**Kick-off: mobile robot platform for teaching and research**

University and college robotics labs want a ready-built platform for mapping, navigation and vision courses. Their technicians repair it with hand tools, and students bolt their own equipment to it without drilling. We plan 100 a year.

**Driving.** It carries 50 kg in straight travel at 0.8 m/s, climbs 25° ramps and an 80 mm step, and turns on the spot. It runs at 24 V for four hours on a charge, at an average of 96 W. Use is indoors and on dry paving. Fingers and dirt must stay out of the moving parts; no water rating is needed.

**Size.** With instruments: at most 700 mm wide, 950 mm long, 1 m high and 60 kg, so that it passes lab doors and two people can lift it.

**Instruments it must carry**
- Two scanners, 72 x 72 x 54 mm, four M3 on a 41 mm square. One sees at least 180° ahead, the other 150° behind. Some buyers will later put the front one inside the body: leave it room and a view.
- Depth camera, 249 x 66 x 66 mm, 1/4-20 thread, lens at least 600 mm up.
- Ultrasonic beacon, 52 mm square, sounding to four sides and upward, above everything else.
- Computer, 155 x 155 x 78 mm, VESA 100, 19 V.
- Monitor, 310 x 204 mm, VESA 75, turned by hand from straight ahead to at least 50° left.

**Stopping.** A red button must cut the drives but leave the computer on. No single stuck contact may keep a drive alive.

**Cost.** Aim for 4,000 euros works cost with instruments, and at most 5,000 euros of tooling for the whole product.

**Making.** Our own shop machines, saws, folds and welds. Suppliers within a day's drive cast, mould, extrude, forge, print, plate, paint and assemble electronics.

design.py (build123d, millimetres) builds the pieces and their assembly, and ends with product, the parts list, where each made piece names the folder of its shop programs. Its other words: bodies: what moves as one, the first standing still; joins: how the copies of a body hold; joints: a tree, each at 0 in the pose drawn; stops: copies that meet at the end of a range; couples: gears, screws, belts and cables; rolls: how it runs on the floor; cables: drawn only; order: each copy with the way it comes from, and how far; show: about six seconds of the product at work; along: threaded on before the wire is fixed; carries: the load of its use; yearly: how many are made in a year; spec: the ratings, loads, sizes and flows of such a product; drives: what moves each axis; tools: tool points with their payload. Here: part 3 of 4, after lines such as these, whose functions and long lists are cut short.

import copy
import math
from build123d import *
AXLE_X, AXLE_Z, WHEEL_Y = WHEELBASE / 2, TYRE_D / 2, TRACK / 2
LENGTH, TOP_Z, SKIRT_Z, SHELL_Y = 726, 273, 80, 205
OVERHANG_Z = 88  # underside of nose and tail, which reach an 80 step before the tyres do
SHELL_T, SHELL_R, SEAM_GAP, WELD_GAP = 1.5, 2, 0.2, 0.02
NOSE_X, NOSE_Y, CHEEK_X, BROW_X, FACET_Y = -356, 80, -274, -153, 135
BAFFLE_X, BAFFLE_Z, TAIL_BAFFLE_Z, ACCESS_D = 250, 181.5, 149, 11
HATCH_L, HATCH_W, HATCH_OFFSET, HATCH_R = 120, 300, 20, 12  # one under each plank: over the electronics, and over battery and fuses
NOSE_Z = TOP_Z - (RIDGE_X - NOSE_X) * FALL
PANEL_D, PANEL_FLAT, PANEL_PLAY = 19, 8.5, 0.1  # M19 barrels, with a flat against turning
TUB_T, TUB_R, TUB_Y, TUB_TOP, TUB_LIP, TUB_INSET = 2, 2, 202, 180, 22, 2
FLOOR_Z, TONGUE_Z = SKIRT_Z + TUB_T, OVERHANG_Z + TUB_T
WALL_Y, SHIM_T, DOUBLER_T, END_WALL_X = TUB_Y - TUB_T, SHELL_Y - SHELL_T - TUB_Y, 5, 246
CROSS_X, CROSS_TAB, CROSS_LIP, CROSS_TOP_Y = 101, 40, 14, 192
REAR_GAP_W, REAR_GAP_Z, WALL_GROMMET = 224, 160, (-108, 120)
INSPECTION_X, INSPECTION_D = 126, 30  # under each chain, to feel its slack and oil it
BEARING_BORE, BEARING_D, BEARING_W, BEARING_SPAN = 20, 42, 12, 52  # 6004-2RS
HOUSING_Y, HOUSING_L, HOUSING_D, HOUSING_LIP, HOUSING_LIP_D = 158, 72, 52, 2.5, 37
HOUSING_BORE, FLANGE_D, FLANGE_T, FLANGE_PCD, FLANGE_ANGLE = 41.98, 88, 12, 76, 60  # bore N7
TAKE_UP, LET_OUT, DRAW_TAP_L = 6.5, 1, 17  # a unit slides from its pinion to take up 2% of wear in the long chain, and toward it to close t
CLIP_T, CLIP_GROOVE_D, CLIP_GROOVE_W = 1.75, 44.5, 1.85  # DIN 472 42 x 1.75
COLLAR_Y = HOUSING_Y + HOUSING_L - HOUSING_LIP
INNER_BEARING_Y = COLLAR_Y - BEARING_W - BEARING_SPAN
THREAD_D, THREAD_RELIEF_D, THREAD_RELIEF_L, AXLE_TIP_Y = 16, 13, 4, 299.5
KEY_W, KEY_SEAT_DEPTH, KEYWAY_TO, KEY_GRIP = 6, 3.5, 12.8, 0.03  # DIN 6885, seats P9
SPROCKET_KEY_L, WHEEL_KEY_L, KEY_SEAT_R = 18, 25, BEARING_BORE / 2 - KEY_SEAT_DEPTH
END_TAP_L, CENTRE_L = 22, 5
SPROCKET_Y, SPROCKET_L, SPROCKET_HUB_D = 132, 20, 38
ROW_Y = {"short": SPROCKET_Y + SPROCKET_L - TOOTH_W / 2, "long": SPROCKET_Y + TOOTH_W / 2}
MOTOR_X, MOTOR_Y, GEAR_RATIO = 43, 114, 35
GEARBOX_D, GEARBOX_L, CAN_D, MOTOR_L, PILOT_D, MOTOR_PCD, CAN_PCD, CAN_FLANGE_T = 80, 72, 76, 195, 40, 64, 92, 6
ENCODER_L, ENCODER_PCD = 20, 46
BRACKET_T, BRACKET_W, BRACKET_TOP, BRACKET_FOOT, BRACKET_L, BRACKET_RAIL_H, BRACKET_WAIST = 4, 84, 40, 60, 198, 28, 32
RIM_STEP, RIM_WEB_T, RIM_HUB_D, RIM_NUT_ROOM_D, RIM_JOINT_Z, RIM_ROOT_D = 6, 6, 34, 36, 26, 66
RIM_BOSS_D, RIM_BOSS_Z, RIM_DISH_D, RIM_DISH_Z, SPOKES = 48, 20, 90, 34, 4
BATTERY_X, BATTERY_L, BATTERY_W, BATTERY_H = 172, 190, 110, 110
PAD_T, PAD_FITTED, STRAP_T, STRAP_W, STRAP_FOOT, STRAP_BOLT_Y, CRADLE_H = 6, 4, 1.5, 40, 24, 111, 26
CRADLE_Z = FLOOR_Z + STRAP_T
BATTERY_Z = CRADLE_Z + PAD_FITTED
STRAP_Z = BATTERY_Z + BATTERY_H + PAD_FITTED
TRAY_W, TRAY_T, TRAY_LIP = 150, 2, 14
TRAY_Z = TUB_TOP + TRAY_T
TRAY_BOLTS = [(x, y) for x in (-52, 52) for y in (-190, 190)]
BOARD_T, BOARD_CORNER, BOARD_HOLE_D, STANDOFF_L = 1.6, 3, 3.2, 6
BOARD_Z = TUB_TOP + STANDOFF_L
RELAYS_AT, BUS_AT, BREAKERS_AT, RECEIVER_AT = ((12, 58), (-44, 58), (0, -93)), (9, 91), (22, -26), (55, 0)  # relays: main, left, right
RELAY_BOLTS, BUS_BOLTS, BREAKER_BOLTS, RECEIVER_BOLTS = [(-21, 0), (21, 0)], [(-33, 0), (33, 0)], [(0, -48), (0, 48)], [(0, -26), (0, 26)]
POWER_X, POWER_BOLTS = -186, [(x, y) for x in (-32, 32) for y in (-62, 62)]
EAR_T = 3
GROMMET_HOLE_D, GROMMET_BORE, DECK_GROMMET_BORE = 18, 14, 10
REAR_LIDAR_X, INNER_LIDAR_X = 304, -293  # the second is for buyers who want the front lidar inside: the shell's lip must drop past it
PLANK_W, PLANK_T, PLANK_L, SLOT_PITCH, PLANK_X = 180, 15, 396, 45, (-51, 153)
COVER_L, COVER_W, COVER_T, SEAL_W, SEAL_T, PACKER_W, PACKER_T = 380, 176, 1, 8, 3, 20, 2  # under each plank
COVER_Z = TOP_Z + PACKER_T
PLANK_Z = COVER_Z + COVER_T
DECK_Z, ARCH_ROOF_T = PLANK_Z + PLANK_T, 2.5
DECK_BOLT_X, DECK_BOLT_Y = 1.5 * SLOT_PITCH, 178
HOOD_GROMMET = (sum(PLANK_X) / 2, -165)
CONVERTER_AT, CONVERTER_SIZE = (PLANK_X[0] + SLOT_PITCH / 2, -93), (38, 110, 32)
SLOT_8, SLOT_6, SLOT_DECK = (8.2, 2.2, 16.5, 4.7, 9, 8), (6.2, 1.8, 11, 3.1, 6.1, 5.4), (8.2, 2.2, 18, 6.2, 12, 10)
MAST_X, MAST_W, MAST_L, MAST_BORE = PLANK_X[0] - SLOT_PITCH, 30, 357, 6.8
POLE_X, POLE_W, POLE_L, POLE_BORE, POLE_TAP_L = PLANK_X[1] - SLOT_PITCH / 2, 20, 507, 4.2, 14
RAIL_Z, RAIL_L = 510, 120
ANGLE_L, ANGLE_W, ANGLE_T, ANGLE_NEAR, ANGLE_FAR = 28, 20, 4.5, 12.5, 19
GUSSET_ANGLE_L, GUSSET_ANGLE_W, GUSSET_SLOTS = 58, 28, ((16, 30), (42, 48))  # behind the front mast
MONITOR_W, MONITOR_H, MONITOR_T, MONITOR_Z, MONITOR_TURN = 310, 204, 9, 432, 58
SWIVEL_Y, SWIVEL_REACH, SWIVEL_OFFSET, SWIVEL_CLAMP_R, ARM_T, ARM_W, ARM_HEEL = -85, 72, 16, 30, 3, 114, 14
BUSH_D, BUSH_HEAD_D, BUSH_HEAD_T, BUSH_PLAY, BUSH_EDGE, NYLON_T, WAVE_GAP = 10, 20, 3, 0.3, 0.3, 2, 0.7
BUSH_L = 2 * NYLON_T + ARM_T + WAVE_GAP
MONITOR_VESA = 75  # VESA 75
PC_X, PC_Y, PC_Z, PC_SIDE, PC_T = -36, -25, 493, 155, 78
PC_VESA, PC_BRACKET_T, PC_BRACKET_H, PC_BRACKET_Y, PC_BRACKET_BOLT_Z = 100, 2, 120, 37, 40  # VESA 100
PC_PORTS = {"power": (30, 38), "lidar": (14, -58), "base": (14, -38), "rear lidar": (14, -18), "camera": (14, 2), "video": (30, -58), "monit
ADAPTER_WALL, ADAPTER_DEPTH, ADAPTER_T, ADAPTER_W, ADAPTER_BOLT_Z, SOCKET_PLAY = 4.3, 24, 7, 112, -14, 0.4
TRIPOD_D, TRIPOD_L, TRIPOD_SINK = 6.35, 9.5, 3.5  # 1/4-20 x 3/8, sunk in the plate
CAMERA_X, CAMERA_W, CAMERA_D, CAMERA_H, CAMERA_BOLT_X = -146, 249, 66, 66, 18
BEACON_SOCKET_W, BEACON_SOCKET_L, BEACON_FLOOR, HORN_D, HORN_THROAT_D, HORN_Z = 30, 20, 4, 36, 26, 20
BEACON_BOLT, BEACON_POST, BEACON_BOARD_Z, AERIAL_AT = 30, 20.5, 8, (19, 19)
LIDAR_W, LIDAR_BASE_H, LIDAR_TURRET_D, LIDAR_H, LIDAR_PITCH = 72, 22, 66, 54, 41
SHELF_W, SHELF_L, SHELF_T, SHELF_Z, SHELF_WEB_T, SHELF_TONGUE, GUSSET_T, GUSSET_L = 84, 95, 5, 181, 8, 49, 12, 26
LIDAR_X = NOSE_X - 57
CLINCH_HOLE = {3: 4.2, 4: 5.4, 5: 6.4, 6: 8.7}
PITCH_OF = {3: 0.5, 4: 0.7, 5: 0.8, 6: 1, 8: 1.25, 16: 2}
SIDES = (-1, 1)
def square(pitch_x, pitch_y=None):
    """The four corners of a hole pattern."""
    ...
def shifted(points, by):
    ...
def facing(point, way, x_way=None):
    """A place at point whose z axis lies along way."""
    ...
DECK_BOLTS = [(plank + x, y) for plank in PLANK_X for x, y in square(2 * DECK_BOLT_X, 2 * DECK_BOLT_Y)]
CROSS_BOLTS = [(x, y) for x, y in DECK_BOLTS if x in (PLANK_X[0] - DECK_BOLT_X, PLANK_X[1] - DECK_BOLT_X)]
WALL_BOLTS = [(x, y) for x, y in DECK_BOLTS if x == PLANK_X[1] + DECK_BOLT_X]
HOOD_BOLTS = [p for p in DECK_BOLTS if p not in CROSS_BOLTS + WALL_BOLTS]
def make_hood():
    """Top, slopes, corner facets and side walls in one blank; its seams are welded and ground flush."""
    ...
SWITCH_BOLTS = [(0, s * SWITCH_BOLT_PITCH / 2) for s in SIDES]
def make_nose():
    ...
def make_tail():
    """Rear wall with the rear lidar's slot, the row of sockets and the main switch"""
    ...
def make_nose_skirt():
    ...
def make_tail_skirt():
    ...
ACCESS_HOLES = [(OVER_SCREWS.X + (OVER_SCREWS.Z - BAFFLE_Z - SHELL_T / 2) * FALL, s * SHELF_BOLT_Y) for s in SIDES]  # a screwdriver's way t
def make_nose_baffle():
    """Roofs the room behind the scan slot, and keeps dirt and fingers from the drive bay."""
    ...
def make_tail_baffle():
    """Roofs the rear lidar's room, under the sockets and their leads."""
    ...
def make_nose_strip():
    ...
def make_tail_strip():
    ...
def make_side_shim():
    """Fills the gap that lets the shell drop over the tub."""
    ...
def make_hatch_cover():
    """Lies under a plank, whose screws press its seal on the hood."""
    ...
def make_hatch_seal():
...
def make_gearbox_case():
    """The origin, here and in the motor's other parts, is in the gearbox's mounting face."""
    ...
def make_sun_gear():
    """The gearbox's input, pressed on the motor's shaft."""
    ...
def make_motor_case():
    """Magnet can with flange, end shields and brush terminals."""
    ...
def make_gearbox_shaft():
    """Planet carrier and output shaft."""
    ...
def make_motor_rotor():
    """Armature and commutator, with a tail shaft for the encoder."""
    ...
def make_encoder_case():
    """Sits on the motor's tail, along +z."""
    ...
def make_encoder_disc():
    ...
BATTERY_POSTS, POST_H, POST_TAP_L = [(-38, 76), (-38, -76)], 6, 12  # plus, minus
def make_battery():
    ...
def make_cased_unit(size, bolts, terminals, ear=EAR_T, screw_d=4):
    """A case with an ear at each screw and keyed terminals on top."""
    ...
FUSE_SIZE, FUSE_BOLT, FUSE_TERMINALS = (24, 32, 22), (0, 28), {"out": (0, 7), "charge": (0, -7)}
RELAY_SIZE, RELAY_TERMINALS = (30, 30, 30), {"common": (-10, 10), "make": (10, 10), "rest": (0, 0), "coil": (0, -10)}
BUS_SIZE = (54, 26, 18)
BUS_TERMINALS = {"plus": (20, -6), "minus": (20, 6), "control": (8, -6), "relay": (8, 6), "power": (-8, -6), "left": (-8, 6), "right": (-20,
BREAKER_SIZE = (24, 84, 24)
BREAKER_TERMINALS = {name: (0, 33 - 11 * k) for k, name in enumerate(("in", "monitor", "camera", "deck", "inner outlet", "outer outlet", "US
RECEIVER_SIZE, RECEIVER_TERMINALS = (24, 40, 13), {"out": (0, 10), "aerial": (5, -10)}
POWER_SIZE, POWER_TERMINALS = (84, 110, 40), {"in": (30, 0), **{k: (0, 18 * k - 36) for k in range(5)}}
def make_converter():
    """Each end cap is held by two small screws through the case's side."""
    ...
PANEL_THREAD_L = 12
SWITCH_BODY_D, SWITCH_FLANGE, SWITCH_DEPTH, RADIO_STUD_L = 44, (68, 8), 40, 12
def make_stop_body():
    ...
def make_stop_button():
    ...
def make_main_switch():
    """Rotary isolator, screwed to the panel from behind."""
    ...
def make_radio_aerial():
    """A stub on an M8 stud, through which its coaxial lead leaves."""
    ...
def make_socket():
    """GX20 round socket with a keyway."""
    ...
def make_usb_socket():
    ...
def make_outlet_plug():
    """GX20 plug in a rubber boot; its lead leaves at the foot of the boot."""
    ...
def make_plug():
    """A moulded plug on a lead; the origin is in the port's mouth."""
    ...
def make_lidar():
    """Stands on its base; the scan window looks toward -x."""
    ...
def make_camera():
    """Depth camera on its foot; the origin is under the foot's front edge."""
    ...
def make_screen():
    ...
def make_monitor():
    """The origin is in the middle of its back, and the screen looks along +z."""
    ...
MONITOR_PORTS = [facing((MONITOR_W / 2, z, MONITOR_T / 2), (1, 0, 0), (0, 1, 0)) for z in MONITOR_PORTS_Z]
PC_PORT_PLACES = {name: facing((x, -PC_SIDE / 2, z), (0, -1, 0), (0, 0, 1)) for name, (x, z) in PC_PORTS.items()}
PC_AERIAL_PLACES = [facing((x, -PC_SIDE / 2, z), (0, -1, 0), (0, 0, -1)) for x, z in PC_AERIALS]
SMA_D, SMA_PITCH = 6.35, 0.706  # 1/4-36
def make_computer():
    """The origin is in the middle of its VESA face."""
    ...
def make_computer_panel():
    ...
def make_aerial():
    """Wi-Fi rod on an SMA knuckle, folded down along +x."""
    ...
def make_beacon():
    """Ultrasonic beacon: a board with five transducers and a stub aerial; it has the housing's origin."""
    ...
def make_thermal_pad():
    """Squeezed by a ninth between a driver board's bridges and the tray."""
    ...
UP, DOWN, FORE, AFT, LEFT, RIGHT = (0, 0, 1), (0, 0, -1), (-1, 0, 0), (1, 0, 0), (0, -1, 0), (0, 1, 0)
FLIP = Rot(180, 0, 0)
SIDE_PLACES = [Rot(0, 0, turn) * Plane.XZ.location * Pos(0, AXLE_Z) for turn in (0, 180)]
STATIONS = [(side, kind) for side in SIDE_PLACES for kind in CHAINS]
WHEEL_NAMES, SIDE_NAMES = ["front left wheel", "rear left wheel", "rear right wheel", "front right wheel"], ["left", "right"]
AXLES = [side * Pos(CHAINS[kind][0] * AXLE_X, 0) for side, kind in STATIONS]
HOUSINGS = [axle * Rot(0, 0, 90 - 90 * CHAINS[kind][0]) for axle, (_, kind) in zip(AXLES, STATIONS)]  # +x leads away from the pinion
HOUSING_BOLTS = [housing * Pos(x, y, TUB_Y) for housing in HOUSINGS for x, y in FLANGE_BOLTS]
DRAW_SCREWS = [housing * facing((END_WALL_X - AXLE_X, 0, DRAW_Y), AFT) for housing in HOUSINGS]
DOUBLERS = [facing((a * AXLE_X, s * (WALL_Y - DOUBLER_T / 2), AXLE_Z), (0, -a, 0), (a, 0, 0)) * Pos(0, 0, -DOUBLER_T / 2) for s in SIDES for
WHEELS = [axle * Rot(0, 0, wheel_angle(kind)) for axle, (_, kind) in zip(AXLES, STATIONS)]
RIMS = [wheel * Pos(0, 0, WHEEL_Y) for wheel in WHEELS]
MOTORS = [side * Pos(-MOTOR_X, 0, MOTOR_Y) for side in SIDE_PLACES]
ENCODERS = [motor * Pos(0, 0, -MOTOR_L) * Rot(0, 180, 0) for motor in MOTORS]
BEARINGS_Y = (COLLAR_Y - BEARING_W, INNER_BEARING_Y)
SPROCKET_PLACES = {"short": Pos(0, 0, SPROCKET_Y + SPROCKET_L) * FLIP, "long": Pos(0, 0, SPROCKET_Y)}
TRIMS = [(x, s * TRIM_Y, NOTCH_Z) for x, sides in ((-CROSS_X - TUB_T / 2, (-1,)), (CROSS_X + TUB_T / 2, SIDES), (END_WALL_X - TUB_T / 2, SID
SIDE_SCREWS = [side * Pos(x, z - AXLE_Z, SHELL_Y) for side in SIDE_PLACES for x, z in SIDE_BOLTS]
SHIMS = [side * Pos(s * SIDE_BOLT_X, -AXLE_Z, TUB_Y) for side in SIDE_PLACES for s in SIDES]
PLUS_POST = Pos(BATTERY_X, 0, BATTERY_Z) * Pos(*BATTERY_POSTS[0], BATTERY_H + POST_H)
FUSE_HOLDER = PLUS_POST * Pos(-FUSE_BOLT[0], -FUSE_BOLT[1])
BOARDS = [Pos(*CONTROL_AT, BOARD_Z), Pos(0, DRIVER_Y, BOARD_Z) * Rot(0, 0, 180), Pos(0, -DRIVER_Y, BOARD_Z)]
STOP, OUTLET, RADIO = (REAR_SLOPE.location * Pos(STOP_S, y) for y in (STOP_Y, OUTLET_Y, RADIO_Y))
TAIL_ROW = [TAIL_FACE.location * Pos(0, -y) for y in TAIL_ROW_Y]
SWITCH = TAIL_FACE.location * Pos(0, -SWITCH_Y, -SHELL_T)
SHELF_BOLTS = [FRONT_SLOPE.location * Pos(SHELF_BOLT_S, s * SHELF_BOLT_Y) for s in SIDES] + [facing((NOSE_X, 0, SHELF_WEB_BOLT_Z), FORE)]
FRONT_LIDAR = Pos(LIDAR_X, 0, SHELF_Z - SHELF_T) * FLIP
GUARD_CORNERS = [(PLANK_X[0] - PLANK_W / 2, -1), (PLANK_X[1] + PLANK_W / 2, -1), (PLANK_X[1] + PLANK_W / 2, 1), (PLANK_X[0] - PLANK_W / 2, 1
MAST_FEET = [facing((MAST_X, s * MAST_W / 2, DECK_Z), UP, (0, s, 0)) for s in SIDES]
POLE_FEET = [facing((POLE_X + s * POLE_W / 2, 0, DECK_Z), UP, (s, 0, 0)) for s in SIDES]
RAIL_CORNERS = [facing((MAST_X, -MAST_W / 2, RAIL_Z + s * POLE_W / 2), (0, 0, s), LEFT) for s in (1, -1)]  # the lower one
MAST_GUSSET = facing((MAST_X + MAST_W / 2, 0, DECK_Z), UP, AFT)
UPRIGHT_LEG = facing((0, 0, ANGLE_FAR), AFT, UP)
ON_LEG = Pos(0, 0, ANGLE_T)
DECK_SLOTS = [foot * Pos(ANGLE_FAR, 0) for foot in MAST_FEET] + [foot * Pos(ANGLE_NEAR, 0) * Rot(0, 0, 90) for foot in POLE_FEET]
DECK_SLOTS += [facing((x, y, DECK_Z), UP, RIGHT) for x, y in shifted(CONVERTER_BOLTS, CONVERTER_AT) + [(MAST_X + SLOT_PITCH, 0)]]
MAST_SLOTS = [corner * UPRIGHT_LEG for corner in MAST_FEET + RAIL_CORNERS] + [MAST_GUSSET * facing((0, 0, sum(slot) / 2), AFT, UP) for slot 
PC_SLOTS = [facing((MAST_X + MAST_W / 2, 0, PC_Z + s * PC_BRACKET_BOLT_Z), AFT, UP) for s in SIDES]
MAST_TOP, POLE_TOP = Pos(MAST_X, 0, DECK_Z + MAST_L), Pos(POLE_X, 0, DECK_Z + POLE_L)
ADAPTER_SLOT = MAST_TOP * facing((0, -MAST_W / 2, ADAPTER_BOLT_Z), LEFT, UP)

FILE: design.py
POLE_SLOTS = [foot * UPRIGHT_LEG for foot in POLE_FEET]
RAIL_SLOTS = [corner * Pos(ANGLE_FAR, 0) for corner in RAIL_CORNERS]
SWIVEL_SLOTS = [facing((MAST_X, y, RAIL_Z - POLE_W / 2), DOWN, LEFT) for y in (SWIVEL_Y, SWIVEL_Y - SWIVEL_CLAMP_R)]
ARM = Pos(MAST_X, SWIVEL_Y, ARM_Z) * Rot(0, 0, MONITOR_TURN)
MONITOR = ARM * facing((-SWIVEL_REACH, SWIVEL_OFFSET, ARM_DROP), FORE, LEFT)
COMPUTER = Pos(PC_X, PC_Y, PC_Z)
CAMERA = Pos(CAMERA_X, 0, DECK_Z + MAST_L + ADAPTER_T)
WASHER_T, SIDE_WASHER_T, ADAPTER_WASHER_T, WAVE_T, END_WASHER_T, WHEEL_WASHER_T = 1.6, 1.2, 1, 0.5, 3, 3


def at(points, z, way=UP):
    return [facing((x, y, z), way, AFT) for x, y in points]


def each(places, then, shape):
    return [place * then * shape for place in places]


def up(z):
    return Pos(0, 0, z)


if __name__ == "__main__":
    cross_member, pad, plank = make_cross_member(), make_battery_pad(), make_deck_plank()
    sprocket, lidar, plug, relay = make_sprocket(), make_lidar(), make_plug(), make_cased_unit(RELAY_SIZE, RELAY_BOLTS, RELAY_TERMINALS.values())
    socket, corner_bracket, corner_guard = make_socket(), make_corner_bracket(ANGLE_L, ANGLE_W, [(ANGLE_NEAR, ANGLE_FAR)]), make_corner_guard()
    clinch_4, clinch_5, slot_nut_8, slot_nut_6 = make_clinch_nut(4), make_clinch_nut(5), make_slot_nut(SLOT_8), make_slot_nut(SLOT_6)
    m3x10, m4x8, m5x10, m5x12 = make_button_screw(3, 10), make_button_screw(4, 8), make_button_screw(5, 10), make_button_screw(5, 12)
    short_key, end_washer, end_screw, washer_6 = make_key(KEY_W, SPROCKET_KEY_L, "B"), make_ring(9, 28, END_WASHER_T), make_cap_screw(8, 20), make_ring(6.4, 12, WASHER_T)
    here = Location()
    assembly = Compound(children=[
        Location() * make_tub(),  # Tub-1
        *[Pos(x, 0, FLOOR_Z) * cross_member for x in (-CROSS_X, CROSS_X + TUB_T)],  # Cross member
        facing((-END_WALL_X, 0, FLOOR_Z), AFT, RIGHT) * make_front_wall(),  # Front wall-1
        Pos(END_WALL_X, 0, FLOOR_Z) * make_rear_wall(),  # Rear wall-1
        *each(DOUBLERS, here, make_doubler()),  # Doubler
        facing((END_WALL_X, *WALL_GROMMET), AFT) * make_grommet(DECK_GROMMET_BORE, TUB_T),  # Wall grommet-1
        *each(at(INSPECTION_HOLES, FLOOR_Z), here, make_grommet(0, TUB_T, INSPECTION_D)),  # Inspection plug
        facing((-END_WALL_X, *WALL_GROMMET), FORE) * make_grommet(0, TUB_T),  # Wall plug-1
        facing((-END_WALL_X, 0, BAFFLE_Z), UP, FORE) * make_nose_strip(),  # Nose strip-1
        facing((END_WALL_X, 0, TAIL_BAFFLE_Z), UP, AFT) * make_tail_strip(),  # Tail strip-1
        *each([Pos(*p) for p in TRIMS], here, make_edge_trim()),  # Edge trim
        Pos(BATTERY_X, 0, FLOOR_Z) * make_battery_cradle(),  # Battery cradle-1
        *each(at(STRAP_BOLTS, FLOOR_Z - TUB_T, DOWN), here, clinch_5),  # Strap nut
        *each(at(shifted(POWER_BOLTS, (POWER_X, 0)), FLOOR_Z - TUB_T, DOWN) + at(TRAY_BOLTS, TUB_TOP - TUB_T, DOWN), here, clinch_4),  # Tub nut
        *each(at(CROSS_BOLTS + WALL_BOLTS, TOP_Z - SHELL_T - TUB_T, DOWN), here, clinch_5),  # Cross nut
        *each(HOUSINGS, up(HOUSING_Y), make_housing()),  # Bearing housing
        *each(HOUSING_BOLTS, here, washer_6),  # Housing washer
        *each(HOUSING_BOLTS, up(WASHER_T), make_hex_screw(6, 20)),  # Housing screw
        *each(DRAW_SCREWS, here, washer_6),  # Draw washer
        *each(DRAW_SCREWS, up(WASHER_T), make_cap_screw(6, 20)),  # Draw screw
        *each([axle * up(y) for axle in AXLES for y in BEARINGS_Y], here, make_bearing_ring(27.2, BEARING_D)),  # Outer ring
        *each([wheel * up(y) for wheel in WHEELS for y in BEARINGS_Y], here, make_bearing_ring(BEARING_BORE, 27)),  # Inner ring
        *each(AXLES, up(INNER_BEARING_Y - CLIP_T), make_circlip()),  # Circlip
        *each(WHEELS, up(COLLAR_Y), make_axle()),  # Axle
        *each(WHEELS, up(INNER_BEARING_Y + BEARING_W), make_bearing_spacer()),  # Bearing spacer
        *each(WHEELS, up(SPROCKET_Y + SPROCKET_L), make_sprocket_spacer()),  # Sprocket spacer
        *each(WHEELS, Pos(KEY_SEAT_R, 0, COLLAR_Y + SPROCKET_KEY_Z), short_key),  # Sprocket key
        *each(WHEELS, Pos(KEY_SEAT_R, 0, COLLAR_Y + WHEEL_KEY_Z), make_key(KEY_W, WHEEL_KEY_L, "A")),  # Wheel key
        *[wheel * SPROCKET_PLACES[kind] * sprocket for wheel, (_, kind) in zip(WHEELS, STATIONS)],  # Sprocket
        *each(WHEELS, up(SPROCKET_Y) * FLIP, end_washer),  # End washer
        *each(WHEELS, up(SPROCKET_Y - END_WASHER_T) * FLIP, end_screw),  # End screw
        *each(MOTORS, here, make_gearbox_case()),  # Gearbox case
        *each(MOTORS, here, make_gearbox_shaft()),  # Gearbox shaft
        *each(MOTORS, here, make_sun_gear()),  # Sun gear
        *each(MOTORS, here, make_motor_case()),  # Motor case
        *each(MOTORS, here, make_motor_rotor()),  # Motor rotor
        *each([motor * Pos(*p) for motor in MOTORS for p in CAN_BOLTS], up(-GEARBOX_L - CAN_FLANGE_T) * FLIP, make_cap_screw(5, 16)),  # Motor screw
        *each(ENCODERS, here, make_encoder_case()),  # Encoder case
        *each(ENCODERS, here, make_encoder_disc()),  # Encoder disc
        *each([encoder * Pos(s * ENCODER_PCD / 2, 0) for encoder in ENCODERS for s in SIDES], up(4), m3x10),  # Encoder screw
        *each(MOTORS, here, make_motor_bracket()),  # Motor bracket
        *each([motor * Pos(*p) for motor in MOTORS for p in MOTOR_BOLT_PLACES], up(BRACKET_T), make_cap_screw(6, 16)),  # Gearbox screw

        *each(at(MOTOR_BOLTS, FLOOR_Z + BRACKET_T), here, make_clinch_nut(6)),  # Foot nut
        *each(at(MOTOR_BOLTS, SKIRT_Z, DOWN), here, make_button_screw(6, 12)),  # Foot screw
        *each(MOTORS, Pos(KEY_SEAT_R, 0, SHAFT_KEY_Z), short_key),  # Pinion key
        *each(MOTORS, up(SHAFT_SHOULDER), make_pinion()),  # Pinion
        *each(MOTORS, up(SHAFT_SHOULDER + SPROCKET_L), end_washer),  # Pinion washer
        *each(MOTORS, up(SHAFT_SHOULDER + SPROCKET_L + END_WASHER_T), end_screw),  # Pinion screw
        *each(SIDE_PLACES, Pos(-MOTOR_X, 0, ROW_Y["short"]) * Rot(0, 0, 180), make_chain("short")),  # Short chain
        *each(SIDE_PLACES, Pos(-MOTOR_X, 0, ROW_Y["long"]) * FLIP, make_chain("long")),  # Long chain
        *each(RIMS, here, make_inner_rim()),  # Inner rim
        *each(RIMS, here, make_outer_rim()),  # Outer rim
        *each(RIMS, here, make_tyre()),  # Tyre
        *each(RIMS, here, make_inner_tube()),  # Inner tube
        *each([rim * Pos(*p) for rim in RIMS for p in RIM_BOLTS], up(RIM_STEP - RIM_WEB_T) * FLIP, make_cap_screw(5, 16)),  # Rim screw
        *each(RIMS, up(RIM_STEP), make_ring(17, 30, WHEEL_WASHER_T)),  # Wheel washer
        *each(RIMS, up(RIM_STEP + WHEEL_WASHER_T), make_nut(THREAD_D, 24, 14.8, 4.8)),  # Wheel nut
        *each(RIMS, up(RIM_BOSS_Z), make_hub_cap()),  # Hub cap
        *[Pos(BATTERY_X, 0, z) * pad for z in (CRADLE_Z, STRAP_Z - PAD_T)],  # Battery pad
        Pos(BATTERY_X, 0, BATTERY_Z) * make_battery(),  # Battery-1
        Pos(BATTERY_X, 0, CRADLE_Z) * make_battery_strap(),  # Battery strap-1
        *each(at(STRAP_BOLTS, CRADLE_Z + STRAP_T), here, m5x10),  # Strap screw
        FUSE_HOLDER * make_cased_unit(FUSE_SIZE, [FUSE_BOLT], FUSE_TERMINALS.values(), screw_d=6),  # Fuse holder-1
        PLUS_POST * up(EAR_T) * make_button_screw(6, 12),  # Post screw-1
        Pos(POWER_X, 0, FLOOR_Z) * make_cased_unit(POWER_SIZE, POWER_BOLTS, POWER_TERMINALS.values()),  # Power unit-1
        *each(at(shifted(POWER_BOLTS, (POWER_X, 0)), FLOOR_Z + EAR_T), here, m4x8),  # Power screw
        Pos(0, 0, TUB_TOP) * make_tray(),  # Tray-1
        *each(at(TRAY_BOLTS, TRAY_Z), here, m4x8),  # Tray screw
        *each(at(UNIT_BOLTS, TUB_TOP, DOWN), here, clinch_4),  # Tray nut
        *each(at(STANDOFFS, TUB_TOP), here, make_ring(3, CLINCH_HOLE[3], STANDOFF_L)),  # Standoff
        *each(at(TRAY_GROMMETS, TRAY_Z), here, make_grommet(GROMMET_BORE, TRAY_T)),  # Grommet
        BOARDS[0] * make_control_board(),  # Control board-1
        *each(BOARDS[1:], here, make_driver_board()),  # Driver board
        *each(BOARDS[1:], here, make_thermal_pad()),  # Thermal pad
        *each(at(STANDOFFS, BOARD_Z + BOARD_T), here, make_button_screw(3, 6)),  # Board screw
        *each(at(RELAYS_AT, TRAY_Z), here, relay),  # Relay
        Pos(*BREAKERS_AT, TRAY_Z) * make_cased_unit(BREAKER_SIZE, BREAKER_BOLTS, BREAKER_TERMINALS.values()),  # Breaker block-1
        Pos(*BUS_AT, TRAY_Z) * make_cased_unit(BUS_SIZE, BUS_BOLTS, BUS_TERMINALS.values()),  # Distribution block-1
        Pos(*RECEIVER_AT, TRAY_Z) * make_cased_unit(RECEIVER_SIZE, RECEIVER_BOLTS, RECEIVER_TERMINALS.values()),  # Receiver-1
        *each(at(UNIT_BOLTS, TRAY_Z + EAR_T), here, m4x8),  # Unit screw
        *each([FRONT_LIDAR, Pos(REAR_LIDAR_X, 0, TONGUE_Z) * Rot(0, 0, 180)], here, lidar),  # Lidar
        *each(at(shifted(square(LIDAR_PITCH), (LIDAR_X, 0)), SHELF_Z), here, make_cap_screw(3, 12)),  # Lidar screw
        *each(at(REAR_LIDAR_BOLTS, OVERHANG_Z, DOWN), here, m3x10),  # Rear lidar screw
        Location() * make_hood(),  # Hood-1
        Location() * make_nose(),  # Nose-1
        Location() * make_tail(),  # Tail-1
        Location() * make_nose_skirt(),  # Nose skirt-1
        Location() * make_tail_skirt(),  # Tail skirt-1
        Location() * make_nose_baffle(),  # Nose baffle-1
        Location() * make_tail_baffle(),  # Tail baffle-1
        *each(at(ACCESS_HOLES, BAFFLE_Z + SHELL_T), here, make_grommet(0, SHELL_T, ACCESS_D)),  # Access plug
        Pos(*HOOD_GROMMET, TOP_Z) * make_grommet(DECK_GROMMET_BORE, SHELL_T),  # Deck grommet-1
        *each(at(HOOD_BOLTS, TOP_Z - SHELL_T, DOWN), here, clinch_5),  # Hood nut
        *each(SHIMS, here, make_side_shim()),  # Side shim
        *each(SIDE_SCREWS, here, make_ring(5.3, 15, SIDE_WASHER_T)),  # Side washer
        *each(SIDE_SCREWS, up(SIDE_WASHER_T), make_hex_screw(5, 12)),  # Side screw
        STOP * make_stop_body(),  # Stop body-1
        STOP * make_stop_button(),  # Stop button-1
        SWITCH * make_main_switch(),  # Main switch-1
        *each([SWITCH * Pos(*p) for p in SWITCH_BOLTS], up(SHELL_T), m5x10),  # Switch screw
        RADIO * make_radio_aerial(),  # Radio aerial-1
        RADIO * up(-SHELL_T) * FLIP * make_nut(8, 13, 6.8),  # Aerial nut-1
        *each([OUTLET, *TAIL_ROW[1:3]], here, socket),  # Outlet socket
        TAIL_ROW[3] * socket,  # Charge socket-1
        TAIL_ROW[0] * make_usb_socket(),  # USB socket-1
        *each([STOP, OUTLET, *TAIL_ROW], up(-SHELL_T) * FLIP, make_nut(PANEL_D, 22, 3)),  # Panel nut
        OUTLET * make_outlet_plug(),  # Outlet plug-1
        Pos(NOSE_X, 0, NOSE_Z) * make_lidar_bracket(),  # Lidar bracket-1
        *each(SHELF_BOLTS, up(-SHELL_T) * FLIP, make_button_screw(4, 20)),  # Shelf screw
        *each(SHELF_BOLTS, up(SHELF_WEB_T), make_nut(4, 7, 3.2)),  # Shelf nut
        *each([Pos(x, 0, COVER_Z) for x in PLANK_X], here, make_hatch_cover()),  # Hatch cover
        *each([Pos(x + HATCH_OFFSET, 0, COVER_Z - SEAL_T) for x in PLANK_X], here, make_hatch_seal()),  # Hatch seal
        *each([Pos(x, s * DECK_BOLT_Y, TOP_Z) for x in PLANK_X for s in SIDES], here, make_deck_packer()),  # Deck packer
        *[facing((x, 0, PLANK_Z), LEFT, AFT) * plank for x in PLANK_X],  # Deck plank
        *each(at(DECK_BOLTS, DECK_Z), here, make_button_screw(5, 25)),  # Deck screw
        *[Pos(x, s * PLANK_L / 2, DECK_Z) * Rot(0, 0, 90 * k) * corner_guard for k, (x, s) in enumerate(GUARD_CORNERS)],  # Corner guard
        *each(DECK_SLOTS, here, slot_nut_8),  # Deck nut
        *each(DECK_SLOTS, ON_LEG, m5x12),  # Deck slot screw
        Pos(*CONVERTER_AT, DECK_Z) * make_converter(),  # Converter-1
        Pos(MAST_X, 0, DECK_Z) * make_front_mast(),  # Front mast-1
        Pos(POLE_X, 0, DECK_Z) * make_rear_mast(),  # Rear mast-1
        facing((MAST_X, -MAST_W / 2, RAIL_Z), LEFT, AFT) * make_cross_rail(),  # Cross rail-1
        *each(MAST_FEET + RAIL_CORNERS + POLE_FEET, here, corner_bracket),  # Corner bracket
        MAST_GUSSET * make_corner_bracket(GUSSET_ANGLE_L, GUSSET_ANGLE_W, GUSSET_SLOTS),  # Mast gusset-1
        *each([*MAST_SLOTS, *PC_SLOTS, ADAPTER_SLOT], here, slot_nut_8),  # Mast nut
        *each(POLE_SLOTS + RAIL_SLOTS + SWIVEL_SLOTS, here, slot_nut_6),  # Rail nut
        *each(MAST_SLOTS, ON_LEG, m5x12),  # Mast screw
        *each(POLE_SLOTS + RAIL_SLOTS, ON_LEG, m5x10),  # Corner screw
        Pos(POLE_X, 0, DECK_Z - ARCH_ROOF_T) * FLIP * m5x12,  # Pole foot screw-1
        COMPUTER * make_computer_bracket(),  # Computer bracket-1
        *each(PC_SLOTS, up(PC_BRACKET_T), m5x10),  # Bracket screw
        COMPUTER * make_computer(),  # Computer-1
        COMPUTER * make_computer_panel(),  # Computer panel-1
        *[COMPUTER * facing((-PC_BRACKET_T, y, z), FORE) * m4x8 for y, z in square(PC_VESA)],  # Computer screw
        *each([COMPUTER * place for place in PC_AERIAL_PLACES], here, make_aerial()),  # Aerial
        *each([COMPUTER * port for port in PC_PORT_PLACES.values()], here, plug),  # Computer plug
        ARM * make_monitor_arm(),  # Monitor arm-1
        *each([slot * up(z) for z in (0, NYLON_T + ARM_T) for slot in SWIVEL_SLOTS], here, make_ring(10.5, 20, NYLON_T)),  # Friction washer
        *each(SWIVEL_SLOTS, up(BUSH_L - (WAVE_GAP + WAVE_T) / 2), make_ring(10.5, 20, WAVE_T)),  # Wave washer
        *each(SWIVEL_SLOTS, here, make_swivel_bush()),  # Swivel bush
        *each(SWIVEL_SLOTS, up(BUSH_L + BUSH_HEAD_T), make_button_screw(5, 16)),  # Swivel screw
        MONITOR * make_monitor(),  # Monitor-1
        MONITOR * make_screen(),  # Screen-1
        *[MONITOR * Pos(x, y, -ARM_T) * FLIP * m4x8 for x, y in square(MONITOR_VESA)],  # Monitor screw
        *each([MONITOR * port for port in MONITOR_PORTS], here, plug),  # Monitor plug
        MAST_TOP * make_camera_adapter(),  # Camera adapter-1
        ADAPTER_SLOT * up(SOCKET_PLAY / 2 + ADAPTER_WALL) * make_ring(5.3, 10, ADAPTER_WASHER_T),  # Adapter washer-1
        ADAPTER_SLOT * up(SOCKET_PLAY / 2 + ADAPTER_WALL + ADAPTER_WASHER_T) * make_cap_screw(5, 12),  # Adapter screw-1
        CAMERA * make_camera(),  # Depth camera-1
        CAMERA * Pos(CAMERA_BOLT_X, 0, TRIPOD_SINK - ADAPTER_T) * FLIP * make_button_screw(TRIPOD_D, TRIPOD_L),  # Tripod screw-1
        POLE_TOP * make_beacon_base(),  # Beacon base-1
        POLE_TOP * up(BEACON_FLOOR) * make_button_screw(5, 16),  # Pole screw-1
        POLE_TOP * make_beacon(),  # Beacon-1
        *each([POLE_TOP * Pos(*p) for p in BEACON_POSTS], up(BEACON_BOARD_Z + BOARD_T), make_tapping_screw(8)),  # Beacon screw
        POLE_TOP * make_beacon_cap(),  # Beacon cap-1
        *each([POLE_TOP * Pos(*p) for p in square(2 * BEACON_BOLT)], up(BEACON_BOLT_Z) * FLIP, make_tapping_screw(13)),  # Cap screw
    ])


# ---------------------------------------------------------------- product
def copies(name, *numbers):
    return [f"{name}-{n}" for n in numbers]


def every(name, count):
    return copies(name, *range(1, count + 1))


def point(place, x=0, y=0, z=0):
    return [round(v, 3) for v in (place * Pos(x, y, z)).position]


def way(place, x=0, y=0, z=1):
    return [round(v, 5) for v in (place * Pos(x, y, z)).position - place.position]


def put(names, coming_from=None, travel=40, **more):
    step = {"put": [names] if isinstance(names, str) else names, **more}
    return step | ({"from": list(coming_from), "travel": travel} if coming_from else {})


def made(folder, material, finish, **more):
    return {"folder": folder, "material": material, "finish": finish, **more}


def unit(name, grams, finish="black plastic", material="ABS", **more):
    return {"bought": name, "grams": grams, "finish": finish, "material": material, **more}


def thread(d, start, end, male=False, pitch=None):
    return {"male": male, "d": d, "pitch": pitch or PITCH_OF[d], "from": list(start), "to": list(end)}


def tapped(d, points, start, end):
    return [thread(d, (x, y, start), (x, y, end)) for x, y in points]


YELLOW, WHITE, ANODISED, BLACK = "#e6a415 paint", "white plastic", "aluminium", "black paint"
SHEET, PLATE, ALLOY, PROFILE, BENT_ALLOY = "steel DC01", "mild steel S235", "aluminium 6061-T6", "aluminium 6063-T6", "aluminium 5052-H32"
MOTOR, GEARBOX, DISPLAY = "brushed DC motor 24 V 250 W, 3000 rpm", "planetary gearbox 35:1, size 80, 20 mm shaft", "13.3 inch monitor, 1080p, 12 V 8 W"
ENCODER, WHEEL = "incremental encoder kit, 400 lines, two channels, 5 V", "scooter wheel 3.00-4: tyre and tube on a split cast rim with keyed 20 mm hub"
E_STOP, PC = "emergency stop button 19 mm, latching, two normally closed contacts, 24 V 3 A", "mini desktop computer 19 V 65 W, 8 GB, 250 GB"
BARREL = [thread(PANEL_D, (0, 0, 0), (0, 0, -PANEL_THREAD_L), True, 1)]
NUT_8, NUT_6 = (unit(f"T-slot nut M5 for slot {size}", grams, "zinc steel", "mild steel S235", threads=tapped(5, [(0, 0)], -slot[1], -slot[1] - SLOT_NUT_H[slot]))
                for size, slot, grams in ((8, SLOT_8, 4), (6, SLOT_6, 2)))
# Wheel nuts have nylon inserts; the other metric screws and nuts go in with medium threadlocker.
STANDARD = {
    "CLINCH M6": ["Foot nut"], "CLINCH M5": ["Strap nut", "Cross nut", "Hood nut"], "CLINCH M4": ["Tub nut", "Tray nut"],
    "STANDOFF M3x6": ["Standoff"], "BEARING 6004": ["Outer ring", "Inner ring"],
    "ISO7380 M6x12": ["Foot screw", "Post screw"], "ISO7380 M5x25": ["Deck screw"], "ISO7380 M5x16": ["Pole screw", "Swivel screw"],
    "ISO7380 M5x12": ["Deck slot screw", "Mast screw", "Pole foot screw"], "ISO7380 M5x10": ["Corner screw", "Bracket screw", "Strap screw", "Switch screw"],
    "ISO7380 M4x20": ["Shelf screw"], "ISO7380 M4x8": ["Power screw", "Tray screw", "Unit screw", "Computer screw", "Monitor screw"],
    "ISO7380 M3x10": ["Encoder screw", "Rear lidar screw"], "ISO7380 M3x6": ["Board screw"],
    "ISO4762 M8x20": ["End screw", "Pinion screw"], "ISO4762 M6x20": ["Draw screw"], "ISO4762 M6x16": ["Gearbox screw"],
    "ISO4762 M5x16": ["Motor screw"], "ISO4762 M5x12": ["Adapter screw"], "ISO4762 M3x12": ["Lidar screw"],
    "ISO4017 M6x20": ["Housing screw"], "ISO4017 M5x12": ["Side screw"],  # a spanner reaches them with the wheels on
    "TAPPING 2.9x8": ["Beacon screw"], "TAPPING 2.9x13": ["Cap screw"],
    "ISO7040 M16": ["Wheel nut"], "ISO4032 M8": ["Aerial nut"], "ISO4032 M4": ["Shelf nut"],
    "ISO7089 M16": ["Wheel washer"], "ISO7089 M6": ["Housing washer", "Draw washer"], "ISO7089 M5": ["Adapter washer"], "DIN137 M10": ["Wave washer"],
}
PIECES = {
    "Hood": made("hood", SHEET, YELLOW), "Nose": made("nose", SHEET, YELLOW), "Tail": made("tail", SHEET, YELLOW),
    "Nose skirt": made("nose_skirt", SHEET, YELLOW), "Tail skirt": made("tail_skirt", SHEET, YELLOW),
    "Nose baffle": made("nose_baffle", SHEET, YELLOW), "Tail baffle": made("tail_baffle", SHEET, YELLOW),
    "Tub": made("tub", PLATE, YELLOW), "Cross member": made("cross_member", PLATE, YELLOW),
    "Front wall": made("front_wall", PLATE, YELLOW), "Rear wall": made("rear_wall", PLATE, YELLOW),
    "Doubler": made("doubler", PLATE, YELLOW, threads=tapped(5, DOUBLER_TAPS, 0, DOUBLER_T)), "Side shim": made("side_shim", BENT_ALLOY, ANODISED),
    "Hatch cover": made("hatch_cover", BENT_ALLOY, ANODISED), "Hatch seal": made("hatch_seal", "foam", "black foam"), "Deck packer": made("deck_packer", BENT_ALLOY, ANODISED),
    "Nose strip": made("nose_strip", "foam", "black foam"), "Tail strip": made("tail_strip", "foam", "black foam"),
    "Battery cradle": made("battery_cradle", SHEET, "zinc steel"), "Battery strap": made("battery_strap", SHEET, "zinc steel"),
    "Battery pad": made("battery_pad", "foam", "black foam"), "Motor bracket": made("motor_bracket", PLATE, "zinc steel"),
    "Tray": made("tray", BENT_ALLOY, ANODISED),
    "Control board": made("control_board", "FR4", "green"), "Driver board": made("driver_board", "FR4", "green"),
    "Bearing housing": made("bearing_housing", ALLOY, ANODISED, threads=tapped(6, FLANGE_BOLTS, FLANGE_Z, FLANGE_Z + FLANGE_T) + [thread(6, point(DRAW_HOLE), point(DRAW_HOLE, z=-DRAW_TAP_L))]),
    "Axle": made("axle", "steel C45", "blackened steel", threads=[thread(THREAD_D, (0, 0, AXLE_SHOULDER + THREAD_RELIEF_L), (0, 0, AXLE_END), True),
                                                                  thread(8, (0, 0, AXLE_START), (0, 0, AXLE_START + END_TAP_L))]),
    "Bearing spacer": made("bearing_spacer", "free-cutting steel 11SMnPb30", "blackened steel"),
    "Sprocket spacer": made("sprocket_spacer", "free-cutting steel 11SMnPb30", "blackened steel"),
    "Swivel bush": made("swivel_bush", ALLOY, ANODISED),
    "Deck plank": made("deck_plank", PROFILE, ANODISED), "Front mast": made("front_mast", PROFILE, ANODISED),
    "Rear mast": made("rear_mast", PROFILE, ANODISED), "Cross rail": made("cross_rail", PROFILE, ANODISED),
    "Monitor arm": made("monitor_arm", BENT_ALLOY, ANODISED), "Computer bracket": made("computer_bracket", BENT_ALLOY, BLACK),
    "Lidar bracket": made("lidar_bracket", "PA12", WHITE), "Camera adapter": made("camera_adapter", "PA12", WHITE),
    "Beacon base": made("beacon_base", "PA12", WHITE), "Beacon cap": made("beacon_cap", "PA12", WHITE),
    "Gearbox case": unit(GEARBOX, 750, ANODISED, ALLOY, threads=tapped(6, MOTOR_BOLT_PLACES, 0, -15) + tapped(5, CAN_BOLTS, -GEARBOX_L, 12 - GEARBOX_L)),
    "Gearbox shaft": unit(GEARBOX, 480, "steel", "steel C45", threads=tapped(8, [(0, 0)], SHAFT_END, SHAFT_END - END_TAP_L)),
    "Sun gear": unit(GEARBOX, 30, "steel", "steel C45"),
    "Motor case": unit(MOTOR, 1250, BLACK, "mild steel S235", threads=tapped(3, [(s * ENCODER_PCD / 2, 0) for s in SIDES], -MOTOR_L, 8 - MOTOR_L)),
    "Motor rotor": unit(MOTOR, 750, "copper", "steel C45"),
    "Encoder case": unit(ENCODER, 20), "Encoder disc": unit(ENCODER, 4, ANODISED, ALLOY),
    "Sprocket": unit("sprocket 06B-1, 24 hardened teeth, bored 20 with keyway", 235, "blackened steel", "steel C45"),
    "Pinion": unit("sprocket for two single 06B-1 chains, 17 hardened teeth, bored 20 with keyway", 200, "blackened steel", "steel C45"),
    "Short chain": unit("roller chain 06B-1, 52 links with joining link", 203, "blackened steel", "steel C45"),
    "Long chain": unit("roller chain 06B-1, 70 links with joining link", 273, "blackened steel", "steel C45"),
    "Tyre": unit(WHEEL, 900, "#1b1c20 rubber", "rubber NR"), "Inner tube": unit(WHEEL, 140, "black rubber", "rubber"),
    "Inner rim": unit(WHEEL, 440, BLACK, "aluminium A380"), "Outer rim": unit(WHEEL, 165, ANODISED, "aluminium A380", inside=BLACK, threads=tapped(5, RIM_BOLTS, RIM_STEP, RIM_STEP + RIM_TAP_L)),
    "Rim screw": unit(WHEEL, 4, "zinc steel", "bolt steel 23MnB4", threads=[thread(5, (0, 0, 0), (0, 0, -16), True)]),
    "Hub cap": unit("snap-on chromed cap for the scooter wheel", 14, "chrome"),
    "Circlip": unit("circlip DIN 472 42x1.75", 5, "blackened steel", "spring steel", flexible=True),
    **dict.fromkeys(("Sprocket key", "Pinion key"), unit("parallel key DIN 6885 B 6x6x18", 5, "steel", "steel C45")),
    "Wheel key": unit("parallel key DIN 6885 A 6x6x25", 7, "steel", "steel C45"),
    **dict.fromkeys(("End washer", "Pinion washer"), unit("large washer ISO 7094 for M8, 28 x 3", 13, "zinc steel", "mild steel S235")),
    "Side washer": unit("large washer ISO 7093 for M5, 15 x 1.2", 1.5, "zinc steel", "mild steel S235"),
    "Friction washer": {"bought": "NYLON M10", "finish": WHITE},
    "Battery": unit("LiFePO4 battery pack 24 V 16 Ah, 50 A, 100 A for 10 s, with protection board and thermistor", 3800, "#2456a6 plastic",
                    threads=tapped(6, BATTERY_POSTS[:1], BATTERY_H + POST_H, BATTERY_H + POST_H - POST_TAP_L)),
    "Power unit": unit("DC-DC power unit 24 V 10 A in, 12 V 20 A out, five parallel outlets", 520, ANODISED, "aluminium A380"),
    "Converter": unit("DC-DC converter 12 V to 19 V 5 A", 190, ANODISED, ALLOY),
    "Fuse holder": unit("battery post fuse holder with 80 A main fuse and 7.5 A charge fuse, 58 V", 60),
    "Relay": unit("changeover power relay, 24 V coil, 80 A make and 60 A break contact", 50),
    "Distribution block": unit("two-pole distribution block 100 A with 60 A, 15 A and 3 A fused outlets", 80), "Receiver": unit("2.4 GHz radio receiver, 5 V, with aerial socket", 15),
    "Breaker block": unit("two-pole 12 V fuse block 30 A with six self-resetting breakers: 15 A, 2 x 10 A, 3 A, 2 x 2 A", 70),
    "Radio aerial": unit("2.4 GHz stub aerial on an M8 stud, with coaxial lead", 15, threads=[thread(8, (0, 0, 0), (0, 0, -RADIO_STUD_L), True)]),
    "Inspection plug": unit("blind rubber grommet 30", 5, "black rubber", "rubber EPDM"),
    "Wall plug": unit("blind rubber grommet 18", 2, "black rubber", "rubber EPDM"), "Access plug": unit("blind rubber grommet 11", 1, "black rubber", "rubber EPDM"),
    "Thermal pad": unit("thermal gap pad 46 x 20 x 4.5", 10, "#7f9fc4 rubber", "silicone"),
    "Grommet": unit("split rubber grommet 18 / 14", 1, "black rubber", "rubber EPDM"),
    **dict.fromkeys(("Deck grommet", "Wall grommet"), unit("split rubber grommet 18 / 10", 1, "black rubber", "rubber EPDM")),
    "Edge trim": unit("push-on edge trim for 2 mm sheet, 44 long", 2, "black rubber", "rubber EPDM"),
    "Stop body": unit(E_STOP, 35, "steel", "stainless steel 304", threads=BARREL), "Stop button": unit(E_STOP, 8, "#b5202f plastic"),
    "Main switch": unit("rotary battery isolator switch 32 V 100 A, two-screw flange", 110, threads=tapped(5, SWITCH_BOLTS, 0, -SWITCH_FLANGE[1])),
    "Outlet socket": unit("GX20 panel socket, two pins, 12 V 15 A", 18, "chrome", "zinc", threads=BARREL),
    "Charge socket": unit("GX20 panel socket, three pins, for the 29.2 V 5 A charger", 18, "chrome", "zinc", threads=BARREL),  # no outlet plug fits it
    "USB socket": unit("USB panel socket, 12 V in, 5 V 2 A out", 14, threads=BARREL),
    "Panel nut": unit("panel nut M19x1", 3, "chrome", "brass C360", threads=[thread(PANEL_D, (0, 0, 0), (0, 0, 3), pitch=1)]),
    "Outlet plug": unit("GX20 plug with boot, 12 V 15 A", 45),
    "Computer plug": unit("moulded plug of a lead", 8), "Monitor plug": unit("moulded plug of a lead", 8),
    "Lidar": unit("single-beam lidar, 10 m, 15 Hz, USB 5 V 2 W", 190, threads=tapped(3, square(LIDAR_PITCH), 0, 9)),
    "Depth camera": unit("time-of-flight depth camera with foot, 12 V 15 W, USB 3", 970, "#1d2029 plastic",
                         threads=[thread(TRIPOD_D, (CAMERA_BOLT_X, 0, 0), (CAMERA_BOLT_X, 0, 8), pitch=1.27)]),

    "Tripod screw": unit("button head screw 1/4-20 x 3/8", 4, "steel", "stainless steel 304", threads=[thread(TRIPOD_D, (0, 0, 0), (0, 0, -TRIPOD_L), True, 1.27)]),
    "Monitor": unit(DISPLAY, 520, "#101114 plastic", threads=tapped(4, square(MONITOR_VESA), 0, 6.5)),
    "Screen": {"bought": DISPLAY, "grams": 130, "finish": "#262b36 plastic"},
    "Computer": unit(PC, 1450, "#1a1d25 paint", SHEET, threads=[thread(4, (0, y, z), (8, y, z)) for y, z in square(PC_VESA)]
                     + [thread(SMA_D, point(place), point(place, z=-6), pitch=SMA_PITCH) for place in PC_AERIAL_PLACES]),
    "Computer panel": unit(PC, 30, "steel", SHEET), "Aerial": unit("Wi-Fi rod aerial with SMA knuckle", 10, threads=[thread(SMA_D, (0, 0, 0), (0, 0, -5), True, SMA_PITCH)]),
    "Beacon": unit("ultrasonic positioning beacon, USB 5 V", 45),
    "Corner bracket": unit("corner bracket 2028", 15, ANODISED, "aluminium A380"), "Mast gusset": unit("corner bracket 3060", 58, ANODISED, "aluminium A380"),
    "Corner guard": unit("stick-on corner guard 42", 5, "clear", "PVC"),
    "Deck nut": NUT_8, "Mast nut": NUT_8, "Rail nut": NUT_6,
    **{name: {"bought": size, "finish": "zinc steel"} for size, names in STANDARD.items() for name in names},
}

BODIES, JOINS, JOINTS, COUPLES, DRIVES = {"chassis": ["Tub-1"]}, [], [], [], []
ORDER = [put("Tub-1"), *[put(f"Cross member-{n}", path=[[s * (END_WALL_X + TUB_INSET + 0.5 - CROSS_X), 0, 0], [0, 0, 110]]) for n, s in enumerate(SIDES, 1)],
         *[put(copies("Doubler", *pair), path=[[0, -40 * s, 0], [0, 0, 120]]) for s, pair in zip(SIDES, ((1, 2), (3, 4)))],
         put("Front wall-1", path=[[-4.5, 0, 0], [0, 0, 110]]), put("Rear wall-1", path=[[4.5, 0, 0], [0, 0, 110]]),
         put(every("Strap nut", 2) + every("Tub nut", 4), DOWN, 10), put(every("Cross nut", 6), DOWN, 10),
         *[put(copies("Tub nut", *pair), path=[[0, 0, -6], [0, -45 * s, 0], [0, 0, 120]]) for s, pair in zip(SIDES, ((5, 7), (6, 8)))],
         put(every("Edge trim", len(TRIMS)), UP), put("Wall grommet-1", AFT), put(every("Inspection plug", 4), DOWN),
         put("Wall plug-1", FORE), put("Nose strip-1", FORE), put("Tail strip-1", AFT)]


def join(how, names, to):
    JOINS.extend([name, to, how] for name in ([names] if isinstance(names, str) else names))


join("weld", every("Cross member", 2) + every("Doubler", 4) + ["Front wall-1", "Rear wall-1"], "Tub-1")  # MIG stitch welds, kept out of the motor bay
for numbers, plates in (((1, 3), ("Front wall-1", "Cross member-1")), ((2, 4), ("Cross member-2", "Rear wall-1"))):
    for plate in plates:
        join("weld", copies("Doubler", *numbers), plate)
join("weld", ["Nose-1", "Tail-1", "Nose skirt-1", "Tail skirt-1"], "Hood-1")  # TIG, ground flush
join("weld", ["Nose skirt-1", "Nose baffle-1"], "Nose-1")
join("weld", ["Tail skirt-1", "Tail baffle-1"], "Tail-1")
join("press", every("Strap nut", 2) + every("Tub nut", 8), "Tub-1")
join("press", copies("Cross nut", 1, 2), "Cross member-1")
join("press", copies("Cross nut", 3, 4), "Cross member-2")
join("press", copies("Cross nut", 5, 6), "Rear wall-1")
join("press", every("Tray nut", len(UNIT_BOLTS)) + every("Standoff", 12), "Tray-1")
join("press", every("Hood nut", len(HOOD_BOLTS)), "Hood-1")
join("snap", every("Grommet", 2), "Tray-1")
join("snap", "Deck grommet-1", "Hood-1")
join("snap", "Wall grommet-1", "Rear wall-1")
join("snap", "Wall plug-1", "Front wall-1")
join("snap", every("Access plug", 2), "Nose baffle-1")
join("snap", every("Inspection plug", 4), "Tub-1")
for numbers, plate in (((1,), "Cross member-1"), ((2, 3), "Cross member-2"), ((4, 5), "Rear wall-1")):
    join("clamp", copies("Edge trim", *numbers), plate)
join("glue", "Battery pad-1", "Battery cradle-1")  # self-adhesive
join("glue", "Nose strip-1", "Front wall-1")  # self-adhesive
join("glue", "Tail strip-1", "Rear wall-1")  # self-adhesive
join("glue", every("Thermal pad", 2), "Tray-1")  # tacky, and squeezed by the board
for n in (1, 2):
    join("glue", [f"Hatch seal-{n}", *copies("Deck packer", 2 * n - 1, 2 * n)], f"Hatch cover-{n}")  # transfer tape
join("glue", "Battery pad-2", "Battery strap-1")
join("glue", copies("Corner guard", 1, 4), "Deck plank-1")
join("glue", copies("Corner guard", 2, 3), "Deck plank-2")
join("press", every("Computer plug", len(PC_PORTS)), "Computer-1")  # held by the ports' springs
join("press", every("Monitor plug", 3), "Monitor-1")  # held by the ports' springs
join("press", "Outlet plug-1", "Outlet socket-1")  # held by its screw collar

WHEEL_STEPS = []
for n, (name, wheel, (_, kind)) in enumerate(zip(WHEEL_NAMES, WHEELS, STATIONS), 1):
    out, inboard, keyed, side = way(wheel), way(wheel, z=-1), way(wheel, 1, 0, 0), (n + 1) // 2
    own = lambda *names: [f"{piece}-{n}" for piece in names]
    bearings = [[f"Inner ring-{k}", f"Outer ring-{k}"] for k in (2 * n - 1, 2 * n)]
    rim_screws, housing_washers, housing_screws = (copies(piece, *range(4 * n - 3, 4 * n + 1)) for piece in ("Rim screw", "Housing washer", "Housing screw"))
    away = way(DRAW_SCREWS[n - 1])
    BODIES[name] = own("Axle", "Bearing spacer", "Sprocket spacer", "Sprocket key", "Wheel key", "Sprocket", "End washer", "End screw", "Inner rim", "Outer rim",
                       "Tyre", "Inner tube", "Wheel washer", "Wheel nut", "Hub cap") + [inner for inner, _ in bearings] + rim_screws
    JOINTS.append({"name": name, "type": "hinge", "on": "chassis", "moves": name, "at": point(wheel, z=WHEEL_Y), "axis": list(LEFT)})
    # 17 teeth drive 24: 3000 rpm at the motor is 61 at the wheel, or 0.8 m/s.
    COUPLES.append({"follows": name, "drive": f"{SIDE_NAMES[side - 1]} drive", "between": [f"Sprocket-{n}", f"Pinion-{side}"], "belt": f"{kind.capitalize()} chain-{side}"})
    join("press", [inner for inner, _ in bearings] + own("Sprocket key", "Wheel key"), f"Axle-{n}")
    join("press", [outer for _, outer in bearings], f"Bearing housing-{n}")  # the housing is warmed to 100 C, so that no force passes the balls
    join("snap", own("Hub cap"), f"Outer rim-{n}")
    ORDER += [{"group": f"{name} axle", "steps": [
        put(own("Axle")), put(bearings[0], inboard, 110), put(own("Bearing spacer"), inboard, 100), put(bearings[1], inboard, 60), put(own("Bearing housing"), out, 160),
        put(own("Circlip"), inboard, 50), put(own("Sprocket spacer"), inboard, 50), put(own("Sprocket key", "Wheel key"), keyed, 20), put(own("Sprocket"), inboard),
        put(own("End washer"), inboard), put(own("End screw"), inboard)]},
        put(f"@{name} axle", path=[[v * 126 for v in inboard], [0, 0, 220]]), put(housing_washers, out), put(housing_screws, out), put(own("Draw washer"), away), put(own("Draw screw"), away)]
    WHEEL_STEPS += [put(own("Inner rim", "Outer rim", "Tyre", "Inner tube") + rim_screws, out, 100), put(own("Wheel washer"), out, 70), put(own("Wheel nut"), out, 70), put(own("Hub cap"), out)]

for n, name, motor in ((2, "right", MOTORS[1]), (1, "left", MOTORS[0])):
    out, inboard, four = way(motor), way(motor, z=-1), range(4 * n - 3, 4 * n + 1)
    foot_nuts = copies("Foot nut", *four)
    own = lambda *names: [f"{piece}-{n}" for piece in names]
    BODIES |= {f"{name} drive": own("Gearbox shaft", "Pinion key", "Pinion", "Pinion washer", "Pinion screw"), f"{name} rotor": own("Motor rotor", "Sun gear", "Encoder disc")}
    JOINTS += [{"name": body, "type": "hinge", "on": "chassis", "moves": body, "at": point(motor), "axis": list(LEFT)} for body in (f"{name} drive", f"{name} rotor")]
    COUPLES.append({"follows": f"{name} rotor", "drive": f"{name} drive", "ratio": GEAR_RATIO, "between": own("Sun gear", "Gearbox shaft"), "unit": True})
    # 250 W at 3000 rpm is 0.8 N m; through 35:1 at 85% that is 23.8 N m, and 53 at the driver's 30 A trip. The chains add two fifths.
    DRIVES.append({"joint": f"{name} drive", "by": own("Motor case", "Motor rotor"), "rated": 23.8, "peak": 53, "speed": 514})
    join("press", own("Sun gear"), f"Motor rotor-{n}")
    join("press", own("Encoder disc"), f"Motor rotor-{n}")  # held by the set screw in its hub
    join("press", foot_nuts, f"Motor bracket-{n}")
    ORDER += [{"group": f"{name} motor", "steps": [
        put(own("Gearbox case", "Gearbox shaft", "Sun gear")), put(own("Motor case", "Motor rotor"), inboard), put(copies("Motor screw", *four), inboard, 140),
        put(own("Encoder case", "Encoder disc"), inboard), put(copies("Encoder screw", 2 * n - 1, 2 * n), inboard),
        {"group": f"{name} bracket", "steps": [put(own("Motor bracket")), put(foot_nuts, UP, 90)]},
        put(f"@{name} bracket", out, 60), put(copies("Gearbox screw", *four), out, 70), put(own("Pinion key"), way(motor, 1, 0, 0), 50),
        put(own("Pinion"), out, 50), put(own("Pinion washer"), out), put(own("Pinion screw"), out)]},
        put(f"@{name} motor", path=[[0, 0, 25], [8 * v for v in inboard], [0, 0, 200]]), put(copies("Foot screw", *four), DOWN, 20)]

# Two wave washers press the arm between nylon washers with about 150 N each: 15 N at the monitor's edge turns it.
BODIES["monitor"] = ["Monitor arm-1", "Monitor-1", "Screen-1"] + every("Monitor screw", 4) + every("Monitor plug", 3)
JOINTS.append({"name": "monitor swivel", "type": "hinge", "on": "chassis", "moves": "monitor", "at": point(ARM), "axis": list(UP), "range": [-MONITOR_TURN, 0],
               "holds_by": ["Friction washer-3", "Monitor arm-1"]})
ON_SLOPE, OFF_SLOPE = way(STOP), way(STOP, z=-1)
ORDER += [
    *[put(chain, in_place="threaded") for chain in every("Short chain", 2) + every("Long chain", 2)],  # closed by their joining links; the draw screws set 2% slack, and the housing screws are then tightened; drawn taut
    put("Power unit-1", UP, 200), put(every("Power screw", 4), UP, 200), put("Lidar-2", UP, 120), put(every("Rear lidar screw", 4), DOWN),
    {"group": "electronics", "steps": [
        put("Tray-1"), put(every("Tray nut", len(UNIT_BOLTS)) + every("Standoff", 12), DOWN, 15), put(every("Grommet", 2) + every("Thermal pad", 2), UP),
        put(["Control board-1"] + every("Driver board", 2), UP), put(every("Board screw", 12), UP),
        put(every("Relay", 3) + ["Distribution block-1", "Breaker block-1", "Receiver-1"], UP), put(every("Unit screw", len(UNIT_BOLTS)), UP, 60)]},
    put("@electronics", path=[[0, 0, 20], [-16, 0, 0], [0, 0, 100]]), put(every("Tray screw", 4), UP, 120),
    put("Battery cradle-1", UP, 200), put("Battery pad-1", UP, 200), put("Battery-1", UP, 200), {"group": "strap", "steps": [put("Battery strap-1"), put("Battery pad-2", DOWN, 130)]},
    put("@strap", UP, 200), put(every("Strap screw", 2), UP, 200),
    {"group": "shell", "steps": [
        put("Hood-1"), put("Nose-1", FORE, 100), put("Tail-1", AFT, 100), put(["Nose baffle-1", "Tail baffle-1"], DOWN, 120), put("Nose skirt-1", FORE, 100), put("Tail skirt-1", AFT, 100),
        put(every("Hood nut", len(HOOD_BOLTS)), DOWN, 10), put("Deck grommet-1", UP),
        put(["Stop body-1", "Stop button-1"], ON_SLOPE, 60), put("Outlet socket-1", ON_SLOPE, 60), put(copies("Panel nut", 1, 2), OFF_SLOPE),
        put(["Charge socket-1", "Outlet socket-2", "Outlet socket-3", "USB socket-1"], AFT), put(copies("Panel nut", 3, 4, 5, 6), path=[[-170, 0, 0], [0, 0, -140]]),
        put("Main switch-1", path=[[-170, 0, 0], [0, 0, -140]]), put(every("Switch screw", 2), AFT), put("Radio aerial-1", ON_SLOPE), put("Aerial nut-1", OFF_SLOPE),
        {"group": "front lidar", "steps": [put("Lidar bracket-1"), put("Lidar-1", DOWN), put(every("Lidar screw", 4), UP, 70)]}, put("@front lidar", FORE, 60),
        put(copies("Shelf screw", 1, 2), way(SHELF_BOLTS[0], z=-1), 180), put("Shelf screw-3", path=[[140, 0, 0], [0, 0, -140]]), put(copies("Shelf nut", 1, 2), way(SHELF_BOLTS[0])), put("Shelf nut-3", FORE, 110),
        put(every("Access plug", 2), DOWN, 110)]},
    put("@shell", UP, 220), put(every("Side shim", 4), DOWN, 110),
    *[put(copies(name, *four), side) for name in ("Side washer", "Side screw") for four, side in (((1, 2, 3, 4), LEFT), ((5, 6, 7, 8), RIGHT))], *WHEEL_STEPS,
    put("Fuse holder-1", UP, 100), put("Post screw-1", UP, 100),  # the shell's leads are plugged in through the two hatches, the battery last
    *[step for n in (1, 2) for step in (
        {"group": f"cover {n}", "steps": [put(f"Hatch cover-{n}"), put([f"Hatch seal-{n}", *copies("Deck packer", 2 * n - 1, 2 * n)], DOWN)]}, put(f"@cover {n}", UP))],
    {"group": "rear mast", "steps": [
        put("Rear mast-1"), put(copies("Rail nut", 1, 2), DOWN), put("Corner bracket-5", FORE), put("Corner screw-1", FORE), put("Corner bracket-6", AFT), put("Corner screw-2", AFT)]},
    {"group": "rear deck", "steps": [
        put("Deck plank-2"), put(copies("Deck nut", 3, 4), LEFT, 220), put("@rear mast", UP, 60), put("Pole foot screw-1", DOWN), put(copies("Deck slot screw", 3, 4), UP)]},
    put("@rear deck", UP), put("Deck plank-1", UP), put(every("Deck screw", 8), UP), put(copies("Deck nut", 1, 2, 5, 6, 7), LEFT, 260), put(every("Corner guard", 4), UP),
    put("Converter-1", UP), put(copies("Deck slot screw", 5, 6), UP, 60),
